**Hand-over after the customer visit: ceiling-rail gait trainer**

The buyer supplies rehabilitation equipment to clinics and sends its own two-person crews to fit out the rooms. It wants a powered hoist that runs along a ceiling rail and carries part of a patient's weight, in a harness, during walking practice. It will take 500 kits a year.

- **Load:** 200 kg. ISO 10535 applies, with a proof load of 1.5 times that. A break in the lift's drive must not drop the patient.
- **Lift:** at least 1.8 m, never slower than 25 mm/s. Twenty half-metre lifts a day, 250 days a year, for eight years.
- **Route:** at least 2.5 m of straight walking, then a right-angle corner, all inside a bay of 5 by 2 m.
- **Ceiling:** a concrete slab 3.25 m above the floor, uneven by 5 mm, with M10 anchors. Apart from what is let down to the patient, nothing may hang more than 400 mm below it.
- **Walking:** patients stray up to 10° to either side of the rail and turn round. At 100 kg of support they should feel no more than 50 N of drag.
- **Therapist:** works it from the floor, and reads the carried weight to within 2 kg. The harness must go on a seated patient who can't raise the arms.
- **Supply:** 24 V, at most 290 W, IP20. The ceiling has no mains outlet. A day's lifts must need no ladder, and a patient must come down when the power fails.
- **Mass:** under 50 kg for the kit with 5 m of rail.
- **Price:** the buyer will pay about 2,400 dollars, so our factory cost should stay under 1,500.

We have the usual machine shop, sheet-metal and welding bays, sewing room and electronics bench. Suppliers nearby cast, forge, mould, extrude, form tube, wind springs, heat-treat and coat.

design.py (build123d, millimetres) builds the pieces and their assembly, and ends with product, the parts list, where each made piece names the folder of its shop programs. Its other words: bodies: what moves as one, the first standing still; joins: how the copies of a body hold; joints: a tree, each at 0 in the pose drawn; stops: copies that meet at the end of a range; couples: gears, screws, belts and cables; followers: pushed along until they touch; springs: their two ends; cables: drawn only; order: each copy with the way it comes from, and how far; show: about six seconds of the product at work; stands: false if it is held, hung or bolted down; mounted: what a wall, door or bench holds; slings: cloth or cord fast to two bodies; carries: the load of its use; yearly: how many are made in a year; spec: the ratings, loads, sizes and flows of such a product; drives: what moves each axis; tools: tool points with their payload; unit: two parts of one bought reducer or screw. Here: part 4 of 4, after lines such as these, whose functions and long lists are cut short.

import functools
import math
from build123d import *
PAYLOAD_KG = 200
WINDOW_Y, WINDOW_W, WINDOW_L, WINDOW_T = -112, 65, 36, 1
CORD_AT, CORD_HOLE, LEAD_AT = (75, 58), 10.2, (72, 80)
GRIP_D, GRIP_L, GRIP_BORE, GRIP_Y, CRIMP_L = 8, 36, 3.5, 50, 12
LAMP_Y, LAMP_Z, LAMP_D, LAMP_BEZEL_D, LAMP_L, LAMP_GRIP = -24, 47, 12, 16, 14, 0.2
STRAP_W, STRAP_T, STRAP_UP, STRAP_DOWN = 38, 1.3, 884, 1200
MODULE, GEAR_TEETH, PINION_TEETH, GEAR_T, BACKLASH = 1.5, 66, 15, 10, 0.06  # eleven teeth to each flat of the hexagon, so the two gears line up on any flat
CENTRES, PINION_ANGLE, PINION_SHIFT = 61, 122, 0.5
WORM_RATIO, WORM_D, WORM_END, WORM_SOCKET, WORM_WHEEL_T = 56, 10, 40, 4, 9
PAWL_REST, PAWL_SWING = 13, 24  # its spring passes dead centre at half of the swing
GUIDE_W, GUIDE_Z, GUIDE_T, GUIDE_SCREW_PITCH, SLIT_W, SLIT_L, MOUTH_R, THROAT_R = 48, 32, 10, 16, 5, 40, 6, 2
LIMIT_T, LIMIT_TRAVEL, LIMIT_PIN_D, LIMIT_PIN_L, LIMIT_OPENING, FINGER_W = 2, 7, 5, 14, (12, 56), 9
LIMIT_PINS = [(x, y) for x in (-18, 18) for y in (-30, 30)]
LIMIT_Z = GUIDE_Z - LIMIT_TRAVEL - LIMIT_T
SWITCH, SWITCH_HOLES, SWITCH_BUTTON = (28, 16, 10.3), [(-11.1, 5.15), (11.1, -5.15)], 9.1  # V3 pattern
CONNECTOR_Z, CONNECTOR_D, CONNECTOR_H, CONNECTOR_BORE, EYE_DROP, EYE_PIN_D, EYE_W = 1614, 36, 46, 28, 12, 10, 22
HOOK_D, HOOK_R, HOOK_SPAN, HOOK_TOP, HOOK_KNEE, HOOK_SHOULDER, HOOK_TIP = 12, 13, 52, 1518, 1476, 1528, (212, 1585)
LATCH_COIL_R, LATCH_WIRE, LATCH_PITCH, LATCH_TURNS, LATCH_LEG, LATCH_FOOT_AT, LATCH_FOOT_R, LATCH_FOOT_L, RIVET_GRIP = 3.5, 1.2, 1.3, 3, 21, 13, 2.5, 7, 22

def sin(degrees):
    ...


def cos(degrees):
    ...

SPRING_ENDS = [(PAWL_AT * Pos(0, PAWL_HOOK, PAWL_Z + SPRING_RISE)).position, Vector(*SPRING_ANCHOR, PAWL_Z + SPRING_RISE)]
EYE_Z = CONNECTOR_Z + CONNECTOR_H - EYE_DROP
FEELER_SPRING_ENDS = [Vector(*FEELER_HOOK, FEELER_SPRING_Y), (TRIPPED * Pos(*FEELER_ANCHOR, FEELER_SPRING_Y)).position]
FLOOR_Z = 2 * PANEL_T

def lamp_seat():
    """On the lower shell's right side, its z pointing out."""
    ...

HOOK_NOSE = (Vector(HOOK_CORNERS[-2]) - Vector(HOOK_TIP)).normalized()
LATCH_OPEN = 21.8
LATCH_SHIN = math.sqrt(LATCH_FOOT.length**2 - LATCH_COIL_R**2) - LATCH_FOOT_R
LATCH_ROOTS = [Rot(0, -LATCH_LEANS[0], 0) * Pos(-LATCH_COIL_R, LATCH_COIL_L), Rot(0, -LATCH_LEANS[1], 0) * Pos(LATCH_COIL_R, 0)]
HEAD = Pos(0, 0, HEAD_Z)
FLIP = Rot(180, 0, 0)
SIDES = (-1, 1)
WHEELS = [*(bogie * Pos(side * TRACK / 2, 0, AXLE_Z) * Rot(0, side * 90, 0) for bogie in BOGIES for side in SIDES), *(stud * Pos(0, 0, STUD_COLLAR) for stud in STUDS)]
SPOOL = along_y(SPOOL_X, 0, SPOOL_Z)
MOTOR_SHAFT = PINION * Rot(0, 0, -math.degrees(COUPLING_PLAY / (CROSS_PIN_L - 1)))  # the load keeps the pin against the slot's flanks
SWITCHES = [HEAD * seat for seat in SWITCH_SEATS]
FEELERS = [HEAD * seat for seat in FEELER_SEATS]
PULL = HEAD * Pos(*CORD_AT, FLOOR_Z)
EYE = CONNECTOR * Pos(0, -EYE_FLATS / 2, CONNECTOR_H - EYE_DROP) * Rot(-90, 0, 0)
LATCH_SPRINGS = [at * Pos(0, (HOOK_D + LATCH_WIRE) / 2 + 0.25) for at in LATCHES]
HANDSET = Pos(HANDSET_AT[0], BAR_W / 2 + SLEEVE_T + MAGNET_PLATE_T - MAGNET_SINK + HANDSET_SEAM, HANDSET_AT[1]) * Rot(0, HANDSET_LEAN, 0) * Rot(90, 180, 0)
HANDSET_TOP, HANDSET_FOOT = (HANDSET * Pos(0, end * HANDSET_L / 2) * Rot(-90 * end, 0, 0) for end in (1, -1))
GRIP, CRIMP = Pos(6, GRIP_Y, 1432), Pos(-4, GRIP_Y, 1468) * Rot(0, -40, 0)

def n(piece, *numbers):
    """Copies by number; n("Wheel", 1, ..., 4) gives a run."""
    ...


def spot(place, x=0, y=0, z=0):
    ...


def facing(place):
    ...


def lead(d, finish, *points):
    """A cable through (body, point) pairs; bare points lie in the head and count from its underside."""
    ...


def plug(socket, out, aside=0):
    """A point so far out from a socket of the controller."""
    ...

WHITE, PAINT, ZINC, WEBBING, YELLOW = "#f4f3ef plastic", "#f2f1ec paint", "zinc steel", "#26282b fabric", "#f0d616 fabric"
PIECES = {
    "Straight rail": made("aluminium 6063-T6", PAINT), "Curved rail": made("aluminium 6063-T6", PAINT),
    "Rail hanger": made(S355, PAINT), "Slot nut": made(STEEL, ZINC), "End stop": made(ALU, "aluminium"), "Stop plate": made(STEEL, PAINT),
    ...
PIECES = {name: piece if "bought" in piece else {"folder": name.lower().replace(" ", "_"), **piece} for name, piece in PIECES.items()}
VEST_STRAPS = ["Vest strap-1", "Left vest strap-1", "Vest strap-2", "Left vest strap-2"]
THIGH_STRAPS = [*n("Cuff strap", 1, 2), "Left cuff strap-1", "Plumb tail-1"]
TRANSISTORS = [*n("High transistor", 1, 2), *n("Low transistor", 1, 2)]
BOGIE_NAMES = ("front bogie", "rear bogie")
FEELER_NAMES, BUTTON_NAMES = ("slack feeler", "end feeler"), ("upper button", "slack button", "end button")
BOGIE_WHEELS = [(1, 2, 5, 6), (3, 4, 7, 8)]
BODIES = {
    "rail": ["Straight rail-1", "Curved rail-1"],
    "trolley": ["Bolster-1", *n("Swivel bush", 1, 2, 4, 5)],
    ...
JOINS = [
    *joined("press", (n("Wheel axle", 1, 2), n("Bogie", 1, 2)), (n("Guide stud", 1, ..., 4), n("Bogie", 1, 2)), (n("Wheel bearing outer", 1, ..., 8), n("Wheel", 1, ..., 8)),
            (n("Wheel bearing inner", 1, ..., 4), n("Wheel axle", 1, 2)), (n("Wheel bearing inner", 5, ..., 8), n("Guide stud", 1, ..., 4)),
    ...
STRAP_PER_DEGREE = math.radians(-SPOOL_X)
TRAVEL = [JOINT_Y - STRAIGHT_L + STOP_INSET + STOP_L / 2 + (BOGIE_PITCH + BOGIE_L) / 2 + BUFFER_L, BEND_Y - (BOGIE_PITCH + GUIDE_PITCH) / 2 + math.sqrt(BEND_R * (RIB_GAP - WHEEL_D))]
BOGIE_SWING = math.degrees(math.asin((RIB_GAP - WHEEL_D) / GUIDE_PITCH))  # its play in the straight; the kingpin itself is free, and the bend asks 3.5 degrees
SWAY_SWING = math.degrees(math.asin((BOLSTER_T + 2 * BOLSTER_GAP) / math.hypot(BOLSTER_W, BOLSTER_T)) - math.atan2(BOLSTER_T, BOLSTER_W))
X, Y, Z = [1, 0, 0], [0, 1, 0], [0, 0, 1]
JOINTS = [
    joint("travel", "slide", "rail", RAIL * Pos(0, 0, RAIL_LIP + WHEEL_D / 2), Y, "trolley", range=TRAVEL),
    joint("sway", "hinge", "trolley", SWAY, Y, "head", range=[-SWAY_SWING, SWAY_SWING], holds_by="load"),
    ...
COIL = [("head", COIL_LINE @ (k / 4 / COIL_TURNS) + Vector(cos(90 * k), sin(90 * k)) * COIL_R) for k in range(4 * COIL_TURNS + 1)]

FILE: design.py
# Rails: 24 V from the two batteries through a 15 A fuse; VM, the same behind the stop switch, 12 A; 5 V 0.5 A from the converter on the controller.
# The converter hangs on VM behind a latch: the handset's "on" key sets it, and the processor drops it when idle or when the batteries run low.
# Motor: an H-bridge of four MOSFETs on VM, "motor" socket. Brake: a transistor, "brake" socket; the stop cord cuts the drive and closes the brake.
# Emergency lowering: the red cord, held right down, feeds motor and brake from a 7 A fuse of their own through two relays, "lower" socket, with no processor or bridge.
# The three switches are loops that are shut in normal running, "switches" socket; each lies in the gate line of its direction and of the brake.
# Encoder, load cell (HX711), lamp and display: 5 V, each on the socket of its name.
# Handset: up, down and tare on a resistor ladder, the "on" key, and the 29 V charger's line, through the coiled lead to the "handset" socket.
CABLES = [
    lead(STRAP_T, WEBBING, (0, 0, GUIDE_Z + MOUTH_R), ("connector", (0, 0, EYE_Z + EYE_PIN_D / 2))),
    lead(2.5, "red rubber", (-66.7, 68, 143), (-66.7, 72, 151), (-55, 98, 149), (-30, 124, 140), (-4, 134, 127), plug("battery", 10)),
    lead(2.5, "black rubber", (66.7, 68, 143), (66.7, 72, 151), (55, 98, 149), (34, 124, 141), (12, 134, 128), plug("battery", 10)),
    lead(2.5, "red rubber", (-12.7, 68, 143), (-10, 68, 152), (0, 68, 156), (10, 68, 152), (12.7, 68, 143)),
    lead(4, "red rubber", (*CORD_AT, 18), (90, 62, 20), (95, 78, 40), (92, 98, 85), (76, 122, 115), (56, 135, 123), plug("stop", 10)),
    lead(4, "red rubber", (*CORD_AT, 22), (84, 72, 25), (88, 92, 34), (74, 122, 44), (50, 138, 48), plug("lower", 10)),
    lead(5, "black rubber", (56, -82, 125.8), (60, -76, 138), (84, -62, 132), (104, -36, 100), (106, 10, 72), (102, 60, 62), (88, 108, 60), (52, 144, 62), (24, 140, 56), plug("motor", 10)),
    *(lead(1.2, colour, *((x, y, z + 2.5 * side) for x, y, z in ((104, LAMP_Y, LAMP_Z + 2), (97, -18, 49), (98, 2, 49), (104, 30, 49), (102, 60, 50), (90, 104, 52), (64, 132, 54))), plug("lamp", 7, side))
      for colour, side in (("red rubber", -1), ("black rubber", 1))),
    lead(3, "blue rubber", (92, -60, 91), (98, -50, 104), (106, -20, 112), (105, 40, 112), (94, 92, 110), (76, 124, 108), (62, 131, 107), plug("brake", 7)),
    lead(3, "grey rubber", (72, -82, 115), (76, -74, 127), (97, -55, 120), (110, -15, 100), (109, 40, 96), (96, 92, 93), (77, 124, 92), (62, 131, 91), plug("encoder", 7)),
    lead(3, "grey rubber", ("head", spot(SWITCHES[2], -SWITCH[0] / 2)), (54, -4, 106), (59, -12, 92), (62, -14, 72), (84, -10, 62), (101, 20, 80), (102, 55, 80), (92, 96, 75), (77, 124, 73), (62, 131, 72), plug("switches", 7)),
    lead(2, "grey rubber", ("head", spot(SWITCHES[1], -SWITCH[0] / 2)), (51, -3, 62), (57, -11, 64), (62, -14, 72)),
    lead(2, "grey rubber", ("head", spot(SWITCHES[0], -SWITCH[0] / 2)), (61, -3, 43), (61, -11, 58), (62, -14, 72)),
    lead(3, "black rubber", (87.5, 0, 136), (98, 6, 136), (103, 35, 134), (96, 72, 140), (66, 114, 150), (0, 134, 147), (-36, 134, 130), plug("cell", 7)),
    lead(3, "grey rubber", (-22, WINDOW_Y, 12.6), (-26, -106, 18), (-60, -84, 14), (-92, -58, 18), (-103, -20, 34), (-101, 45, 36), (-80, 104, 32), (-54, 130, 42), plug("display", 7)),
    lead(4, "#f1efe8 rubber", plug("handset", 7), (-12, 134, 44), (14, 128, 30), (50, 104, 28), (69, 84, 22), (*LEAD_AT, 8), (*LEAD_AT, -14), (*LEAD_AT, -50), *COIL,
         ("head", (4, 56, 1985)), ("bar", (-56, 36, 1730)), ("bar", spot(HANDSET_TOP, z=40)), ("bar", spot(HANDSET_TOP, z=12)), ("bar", spot(HANDSET_TOP, z=-9))),
    lead(2.5, "red rubber", ("bar", spot(HANDSET_FOOT, z=-13)), ("bar", spot(HANDSET_FOOT, 0, 2, -17)), ("bar", spot(HANDSET, 0, -58, 0.5))),
    lead(3, "#d2384a fabric", *(("stop pull", p) for p in (spot(PULL, z=-FLOOR_Z - 6), (72, 57, 2600), (56, 50, 2390), (34, 48, 2180), (14, 44, 2020), (-12, 46, 1850), (-16, 48, 1650), (-4, GRIP_Y, 1530), spot(GRIP, -4, 0, 38),
         *(spot(GRIP, x, 0, z) for x, z in ((0, 21), (0, 0), (0, -21), (-6, -29), (-13, -18), (-13, 14), (-8, 31))), spot(CRIMP), spot(CRIMP, z=CRIMP_L)))),
]

UP, DOWN, FRONT, REAR, LEFT, RIGHT = Z, [0, 0, -1], [0, -1, 0], Y, [-1, 0, 0], X


def fit(copies, way=None, travel=60):
    return {"put": copies if isinstance(copies, list) else [copies], **({"from": way, "travel": travel} if way else {})}


def laid(how, *copies):
    return [{"put": [copy], "in_place": how} for copy in copies]


def group(name, *steps):
    return {"group": name, "steps": list(steps)}


def rings(piece, *numbers):
    return [copy for side in ("inner", "outer") for copy in n(f"{piece} bearing {side}", *numbers)]


def bogie_steps(k):
    steps = [fit(f"Bogie-{k}"), fit(f"Wheel axle-{k}", RIGHT), *(fit(f"Wheel washer-{w}", facing(WHEELS[w - 1]), 20) for w in BOGIE_WHEELS[k - 1][:2]),
             fit(n("Guide stud", 2 * k - 1, 2 * k), UP), fit(f"Buffer-{k}", FRONT if k == 1 else REAR)]
    for w in BOGIE_WHEELS[k - 1]:
        place = WHEELS[w - 1]
        steps += [fit(f"@wheel {w}", facing(place), 20), fit(f"Wheel clip-{w}", list(-place.x_axis.direction), 8)]
    return steps


# The screws of trolley, winch and bar go in with medium thread locker.
ORDER = [
    fit("Straight rail-1"), fit(n("Slot nut", 3, 4, 5), FRONT, 1900), fit("Slot nut-2", REAR), fit(n("Splice pin", 1, 2), REAR),
    group("bend", fit("Curved rail-1"), {"put": ["Slot nut-6"], "along": "Curved rail-1"}, fit("Slot nut-1", FRONT, 900), fit("Slot nut-7", LEFT, 200)), fit("@bend", REAR),
    fit(n("Rail hanger", 1, ..., 7), UP), fit(n("Hanger screw", 1, ..., 14), UP), fit(n("Ceiling washer", 1, ..., 14), DOWN), fit(n("Ceiling bolt", 1, ..., 14), DOWN, 90),
    fit(n("Ceiling nut", 1, ..., 14), UP, 80),

    *(group(f"wheel {w}", fit(f"Wheel-{w}"), fit(rings("Wheel", w), facing(WHEELS[w - 1]), 15)) for w in range(1, 9)),
    *(group(name, *bogie_steps(k)) for k, name in zip((1, 2), BOGIE_NAMES)),
    group("trolley", fit("Bolster-1"), fit(n("Swivel bush", 1, 2), DOWN), fit("Swivel bush-4", FRONT), fit("Swivel bush-5", REAR), *(fit(f"@{name}", UP) for name in BOGIE_NAMES),
          fit(n("Kingpin", 1, 2), DOWN), fit("Bogie lock screw-1", FRONT), fit("Bogie lock screw-2", REAR), fit("Mounting plate-1", DOWN), fit("Sway pin-1", FRONT), fit("Sway pin-2", REAR)),
    group("pawl", fit("Pawl-1"), fit("Pawl spring pin-1", REAR)),
    group("spool", fit("Spool shaft-1"), fit("Spool gear-1", FRONT), *laid("wound", "Strap roll-1"), fit("Strap pin-1", REAR, 80), fit("Spool gear-2", REAR),
          fit("Gear spacer-1", FRONT), fit("Gear spacer-2", REAR), fit([*n("Pawl stop", 1, 2), "Spring anchor-1"], REAR), fit("@pawl", REAR), fit("Pawl pivot-1", REAR), fit("Pawl spring-1", REAR),
          fit(rings("Spool", 1), FRONT), fit(rings("Spool", 2), REAR)),
    group("pinion", fit("Pinion-1"), fit(rings("Pinion", 1), FRONT), fit(rings("Pinion", 2), REAR)),
    group("gears", fit("@spool"), fit("@pinion", [cos(PINION_ANGLE), 0, -sin(PINION_ANGLE)])),
    *(group(f"roller {k}", fit(f"Roller-{k}"), fit(rings("Roller", 2 * k - 1), FRONT), fit(f"Roller sleeve-{k}", REAR), fit(rings("Roller", 2 * k), REAR),
            fit(f"Roller axle-{k}", REAR, 80), fit(f"Roller spacer-{2 * k - 1}", FRONT), fit(f"Roller spacer-{2 * k}", REAR)) for k in (1, 2)),
    group("motor", fit(["Gear motor-1", "Motor shaft-1", "Worm shaft-1"]), fit("Drive pin-1", list(MOTOR_SHAFT.x_axis.direction), 30), fit("Brake-1", RIGHT), fit(n("Brake screw", 1, 2), RIGHT)),
    group("guide", fit("Strap guide-1"), fit(n("Limit spring", 1, ..., 4), DOWN), fit("Limit plate-1", DOWN), fit(n("Limit screw", 1, ..., 4), DOWN)),
    *(group(name, fit(f"Feeler-{k}"), fit(f"Feeler spring pin-{k}", FRONT)) for k, name in enumerate(FEELER_NAMES, 1)),
    group("switches", fit("Switch bracket-1"), fit(n("Feeler anchor", 1, 2), FRONT), *(fit([f"Limit switch-{k}", f"Limit switch button-{k}"], FRONT) for k in (1, 2, 3)),
          fit(n("Switch screw", 1, ..., 6), FRONT), fit(n("Feeler washer", 1, 2), FRONT), *(fit(f"@{name}", FRONT) for name in FEELER_NAMES),
          fit(n("Feeler screw", 1, 2), FRONT), fit(n("Feeler nut", 1, 2), REAR), fit(n("Feeler spring", 1, 2), FRONT)),
    *(group(f"dowelled bar {k}", fit(f"Cross bar-{bar}"), fit(f"Frame dowel-{k}", FRONT), fit(f"Frame dowel-{k + 2}", REAR)) for k, bar in ((1, 1), (2, 4))),
    group("yoke", fit("Yoke-1"), fit(n("Yoke nut", 1, ..., 4), DOWN)),
    group("controller", fit("Controller-1"), fit(TRANSISTORS, REAR), fit("Thermal pad-1", REAR), fit(n("Sink spacer", 1, 2), REAR), fit("Heat sink-1", REAR), fit(n("Sink screw", 1, 2), FRONT)),
    group("batteries", fit("Battery-1"), fit("Battery pad-4", RIGHT), fit("Battery-2", RIGHT)),
    group("tray", fit("Battery tray-1"), fit(n("Standoff", 1, ..., 4), FRONT), fit(n("Battery pad", 1, 2, 3), FRONT, 80), fit("@batteries", FRONT, 80)),
    group("lower cover", fit("Lower shell-1"), fit("Band-1", UP), fit(["Stop switch-1", "Stop switch plunger-1"], UP), fit("Lamp-1", facing(lamp_seat()), 20)),
    group("underside", fit("Underside-1"), fit("Window-1", DOWN), fit("Display-1", UP), fit(n("Display screw", 1, ..., 4), UP), fit("Head lead bush-1", DOWN)),
    group("head", fit("Battery plate-1"), fit("Catch-1", FRONT), fit(n("Catch screw", 1, ..., 6), REAR), fit("@gears", FRONT, 110),
          fit("@roller 1", DOWN), fit("@roller 2", DOWN), fit(n("Roller screw", 3, 4), REAR), fit("@guide", DOWN), fit(n("Guide screw", 3, 4), REAR),
          fit("@switches", RIGHT), fit(n("Bracket screw", 1, 2), REAR), *(fit(f"@dowelled bar {k}", FRONT, 100) for k in (1, 2)), fit(n("Cross bar", 2, 3), FRONT, 100),
          fit(n("Frame screw", 9, ..., 16), REAR), fit("Motor plate-1", FRONT), fit([*n("Frame screw", 1, ..., 8), *n("Roller screw", 1, 2), *n("Guide screw", 1, 2)], FRONT),
          fit("@motor", FRONT), fit(n("Motor screw", 1, 2, 3), FRONT, 80),
          *laid("threaded", "Lift strap-1"), fit("Load cell-1", UP, 80), fit("Cell foot screw-1", DOWN, 28), fit("@yoke", UP), fit(n("Yoke pin", 1, 2), FRONT, 120), fit(n("Yoke clip", 1, ..., 4), UP, 20),
          fit("Cell top screw-1", UP), fit("@tray", REAR, 80), fit(n("Tray screw", 1, ..., 4), REAR), fit("@controller", REAR), fit(n("Board screw", 1, ..., 4), REAR),
          fit("Upper shell-1", UP, 110), fit(n("Upper shell screw", 1, ..., 4), UP), fit("@trolley", UP), fit(n("Mounting screw", 1, ..., 4), UP, 100),
          fit("@lower cover", DOWN, 1200), fit(n("Lower shell screw", 1, ..., 4), DOWN), fit("@underside", DOWN, 1200), fit(n("Underside screw", 1, 2), DOWN), fit("Stop switch nut-1", DOWN), fit(["Cord grip-1", "Cord crimp-1"], DOWN)),
    fit("@head", FRONT, 1000),
    fit("End stop-1", FRONT, 100), fit("End stop-2", LEFT, 100), fit(n("Stop plate", 1, 2), DOWN), fit(n("Stop screw", 1, ..., 4), DOWN),
    fit("Stop pin-1", RIGHT, 70), fit("Stop pin-2", REAR, 70),

    group("cup", fit("Connector-1"), fit("Swivel bush-3", DOWN), fit(["Swivel bearing lower-1", "Swivel bearing upper-1"], UP)),
    *(group(f"latch spring {k}", fit(f"Latch spring-{k}"), fit(f"Latch sleeve-{k}", REAR)) for k in (1, 2)),
    group("bar", fit("Bar tube-1"), fit("Bar boss-1", DOWN, 70), fit("Bar collar-1", UP), fit("Bar cap-1", RIGHT), fit("Bar cap-2", LEFT), fit("Hook-1", RIGHT), fit("Hook-2", LEFT),
          *({"put": [f"Latch-{k}"], "path": [[-side * 2, 0, 8], [-side * 25, 0, 22]]} for k, side in ((1, 1), (2, -1))),
          *({"put": [f"@latch spring {k}"], "path": [[side * 20 * HOOK_NOSE.X, 0, 20 * HOOK_NOSE.Y], [0, side * 30, 0]]} for k, side in ((1, 1), (2, -1))),
          fit(n("Latch rivet", 1, 2), FRONT), fit("Sleeve half-1", FRONT), fit("Sleeve half-2", REAR), fit("Magnet plate-1", REAR),
          fit("@cup", UP), fit("Swivel screw-1", UP), fit("Kingpin lock screw-1", FRONT)),
    fit("@bar", DOWN), fit("Eye pin-1", facing(EYE * FLIP)), fit("Eye pin clip-1", UP, 15),
    group("socket", fit("Charging socket-1"), fit("Socket nut-1", facing(HANDSET_TOP), 15)),
    group("handset", fit("Handset front-1"), fit("Keypad-1", FRONT), fit("@socket", FRONT), fit("Handset lead bush-1", FRONT), fit("Handset board-1", FRONT),
          fit("Handset back-1", FRONT), fit(n("Handset screw", 1, ..., 6), FRONT), fit("Handset magnet-1", FRONT)),
    fit("@handset", REAR),
    group("harness", fit(n("Vest", 1, 2)), fit("Chest patch-1", FRONT), fit("Waist patch-1", FRONT), *laid("wound", *n("Neck binding", 1, 2), *n("Hem binding", 1, 2)),
          *laid("threaded", *VEST_STRAPS), fit(n("Belt buckle", 1, 2), FRONT), *laid("threaded", *n("Belt", 1, 2), *n("Belt loop", 1, 2)),
          fit(n("Leg buckle", 1, 2), DOWN), *laid("threaded", *n("Link", 1, 2)), fit(n("Cuff", 1, 2), DOWN, 200), *laid("wound", *n("Cuff binding", 1, 2)),
          fit(n("Cuff buckle", 1, ..., 4), FRONT), *laid("threaded", *THIGH_STRAPS, *n("Tail", 1, 2))),
    fit("@harness", DOWN), *laid("threaded", *n("Riser", 1, 2)),
]

product = {
    "name": "Ceiling-rail gait trainer",
    "yearly": 500,
    "pieces": PIECES,
    "bodies": BODIES,
    "joins": JOINS,
    "joints": JOINTS,
    "stops": [
        {"joint": "travel", "at": TRAVEL[0], "between": ["Buffer-1", "End stop-1"]},
        {"joint": "travel", "at": TRAVEL[1], "between": ["Wheel-7", "Curved rail-1"]},  # no stop: here the guide wheel meets the bend, and steers into it
        *({"joint": name, "at": side * BOGIE_SWING, "between": [f"Wheel-{wheels[-1]}", "Straight rail-1"]} for name, wheels in zip(BOGIE_NAMES, BOGIE_WHEELS) for side in SIDES),
        *({"joint": "sway", "at": side * SWAY_SWING, "between": ["Yoke-1", "Bolster-1"]} for side in SIDES),
        {"joint": "pawl", "at": 0, "between": ["Pawl-1", "Pawl stop-1"]},
        {"joint": "pawl", "at": -PAWL_SWING, "between": ["Pawl-1", "Pawl stop-2"]},
        {"joint": "limit plate", "at": 0, "between": ["Limit plate-1", "Limit screw-1"]},
        {"joint": "limit plate", "at": LIMIT_TRAVEL, "between": ["Limit plate-1", "Strap guide-1"]},
        *({"joint": f"latch {k}", "at": at, "between": [f"Latch-{k}", f"{piece}-{k}"]} for k in (1, 2) for at, piece in ((0, "Bar cap"), (LATCH_OPEN, "Hook"))),
    ],
    "couples": [
        {"follows": "lift", "drive": "spool", "ratio": STRAP_PER_DEGREE, "drum": "Strap roll-1"},
        {"follows": "pinion", "drive": "spool", "ratio": -GEAR_TEETH / PINION_TEETH, "between": ["Pinion-1", "Spool gear-1"]},
        {"follows": "worm", "drive": "pinion", "ratio": WORM_RATIO, "between": ["Worm shaft-1", "Motor shaft-1"], "unit": True},
    ],
    "followers": [
        *({"joint": name, "between": [f"Feeler-{k}", "Lift strap-1"], "toward": -1} for k, name in enumerate(FEELER_NAMES, 1)),
        *({"joint": name, "between": [f"Limit switch button-{k}", cam], "toward": -1} for k, name, cam in zip((1, 2, 3), BUTTON_NAMES, ("Limit plate-1", "Feeler-1", "Feeler-2"))),
    ],
    # It sets the height at which the harness carries, and the cell shows how much; it doesn't follow each step.
    "drives": [{"joint": "spool", "by": ["Gear motor-1", "Motor shaft-1"], "rated": 95, "peak": 116, "speed": 64, "brake": True}],
    "tools": [{"on": "Bar tube-1", "at": [0, 0, HOOK_KNEE], "payload_kg": PAYLOAD_KG}],
    "slings": [["Lift strap-1", "head", "connector"]],
    "springs": [
        *({"copy": f"Feeler spring-{k}", "from": ["head", spot(at, *FEELER_SPRING_ENDS[1])], "to": [name, spot(at, *FEELER_SPRING_ENDS[0])]} for k, name, at in zip((1, 2), FEELER_NAMES, FEELERS)),
        {"copy": "Pawl spring-1", "from": ["spool", spot(SPOOL, *SPRING_ENDS[1])], "to": ["pawl", spot(SPOOL, *SPRING_ENDS[0])]},
        *({"copy": f"Limit spring-{k}", "from": ["head", spot(HEAD, x, y, LIMIT_Z + LIMIT_PIN_L)], "to": ["limit plate", spot(HEAD, x, y, LIMIT_Z + LIMIT_T)]} for k, (x, y) in enumerate(LIMIT_PINS, 1)),
        *({"copy": f"Latch spring-{k}", "from": ["bar", spot(at * LATCH_ROOTS[1], 0, -LATCH_FOOT_R - LATCH_FOOT_L, -LATCH_SHIN - LATCH_FOOT_R)], "to": [f"latch {k}", spot(at * LATCH_ROOTS[0], z=-LATCH_LEG)]}
          for k, at in enumerate(LATCH_SPRINGS, 1)),
    ],
    "cables": CABLES,
    "order": ORDER,
    "show": [
        {"move": {"spool": 460}, "seconds": 1},
        {"move": {"spool": 0}, "seconds": 1.2},
        {"move": {"swivel": 180}, "seconds": 0.9},
        {"move": {"travel": 1700}, "seconds": 1.8},
        {"move": {"swivel": 0}, "seconds": 0.9},
        {"move": {"travel": 0}, "seconds": 1.8},
    ],
    "carries": [{"on": n("Hook", 1, 2), "newtons": round(9.81 * PAYLOAD_KG)}],
    "stands": False,
    "mounted": [*n("Rail hanger", 1, ..., 7), *n("Ceiling bolt", 1, ..., 14)],
    "spec": {"grams": 42000, "volts": 24, "watts": 290, "ip": 20},
}
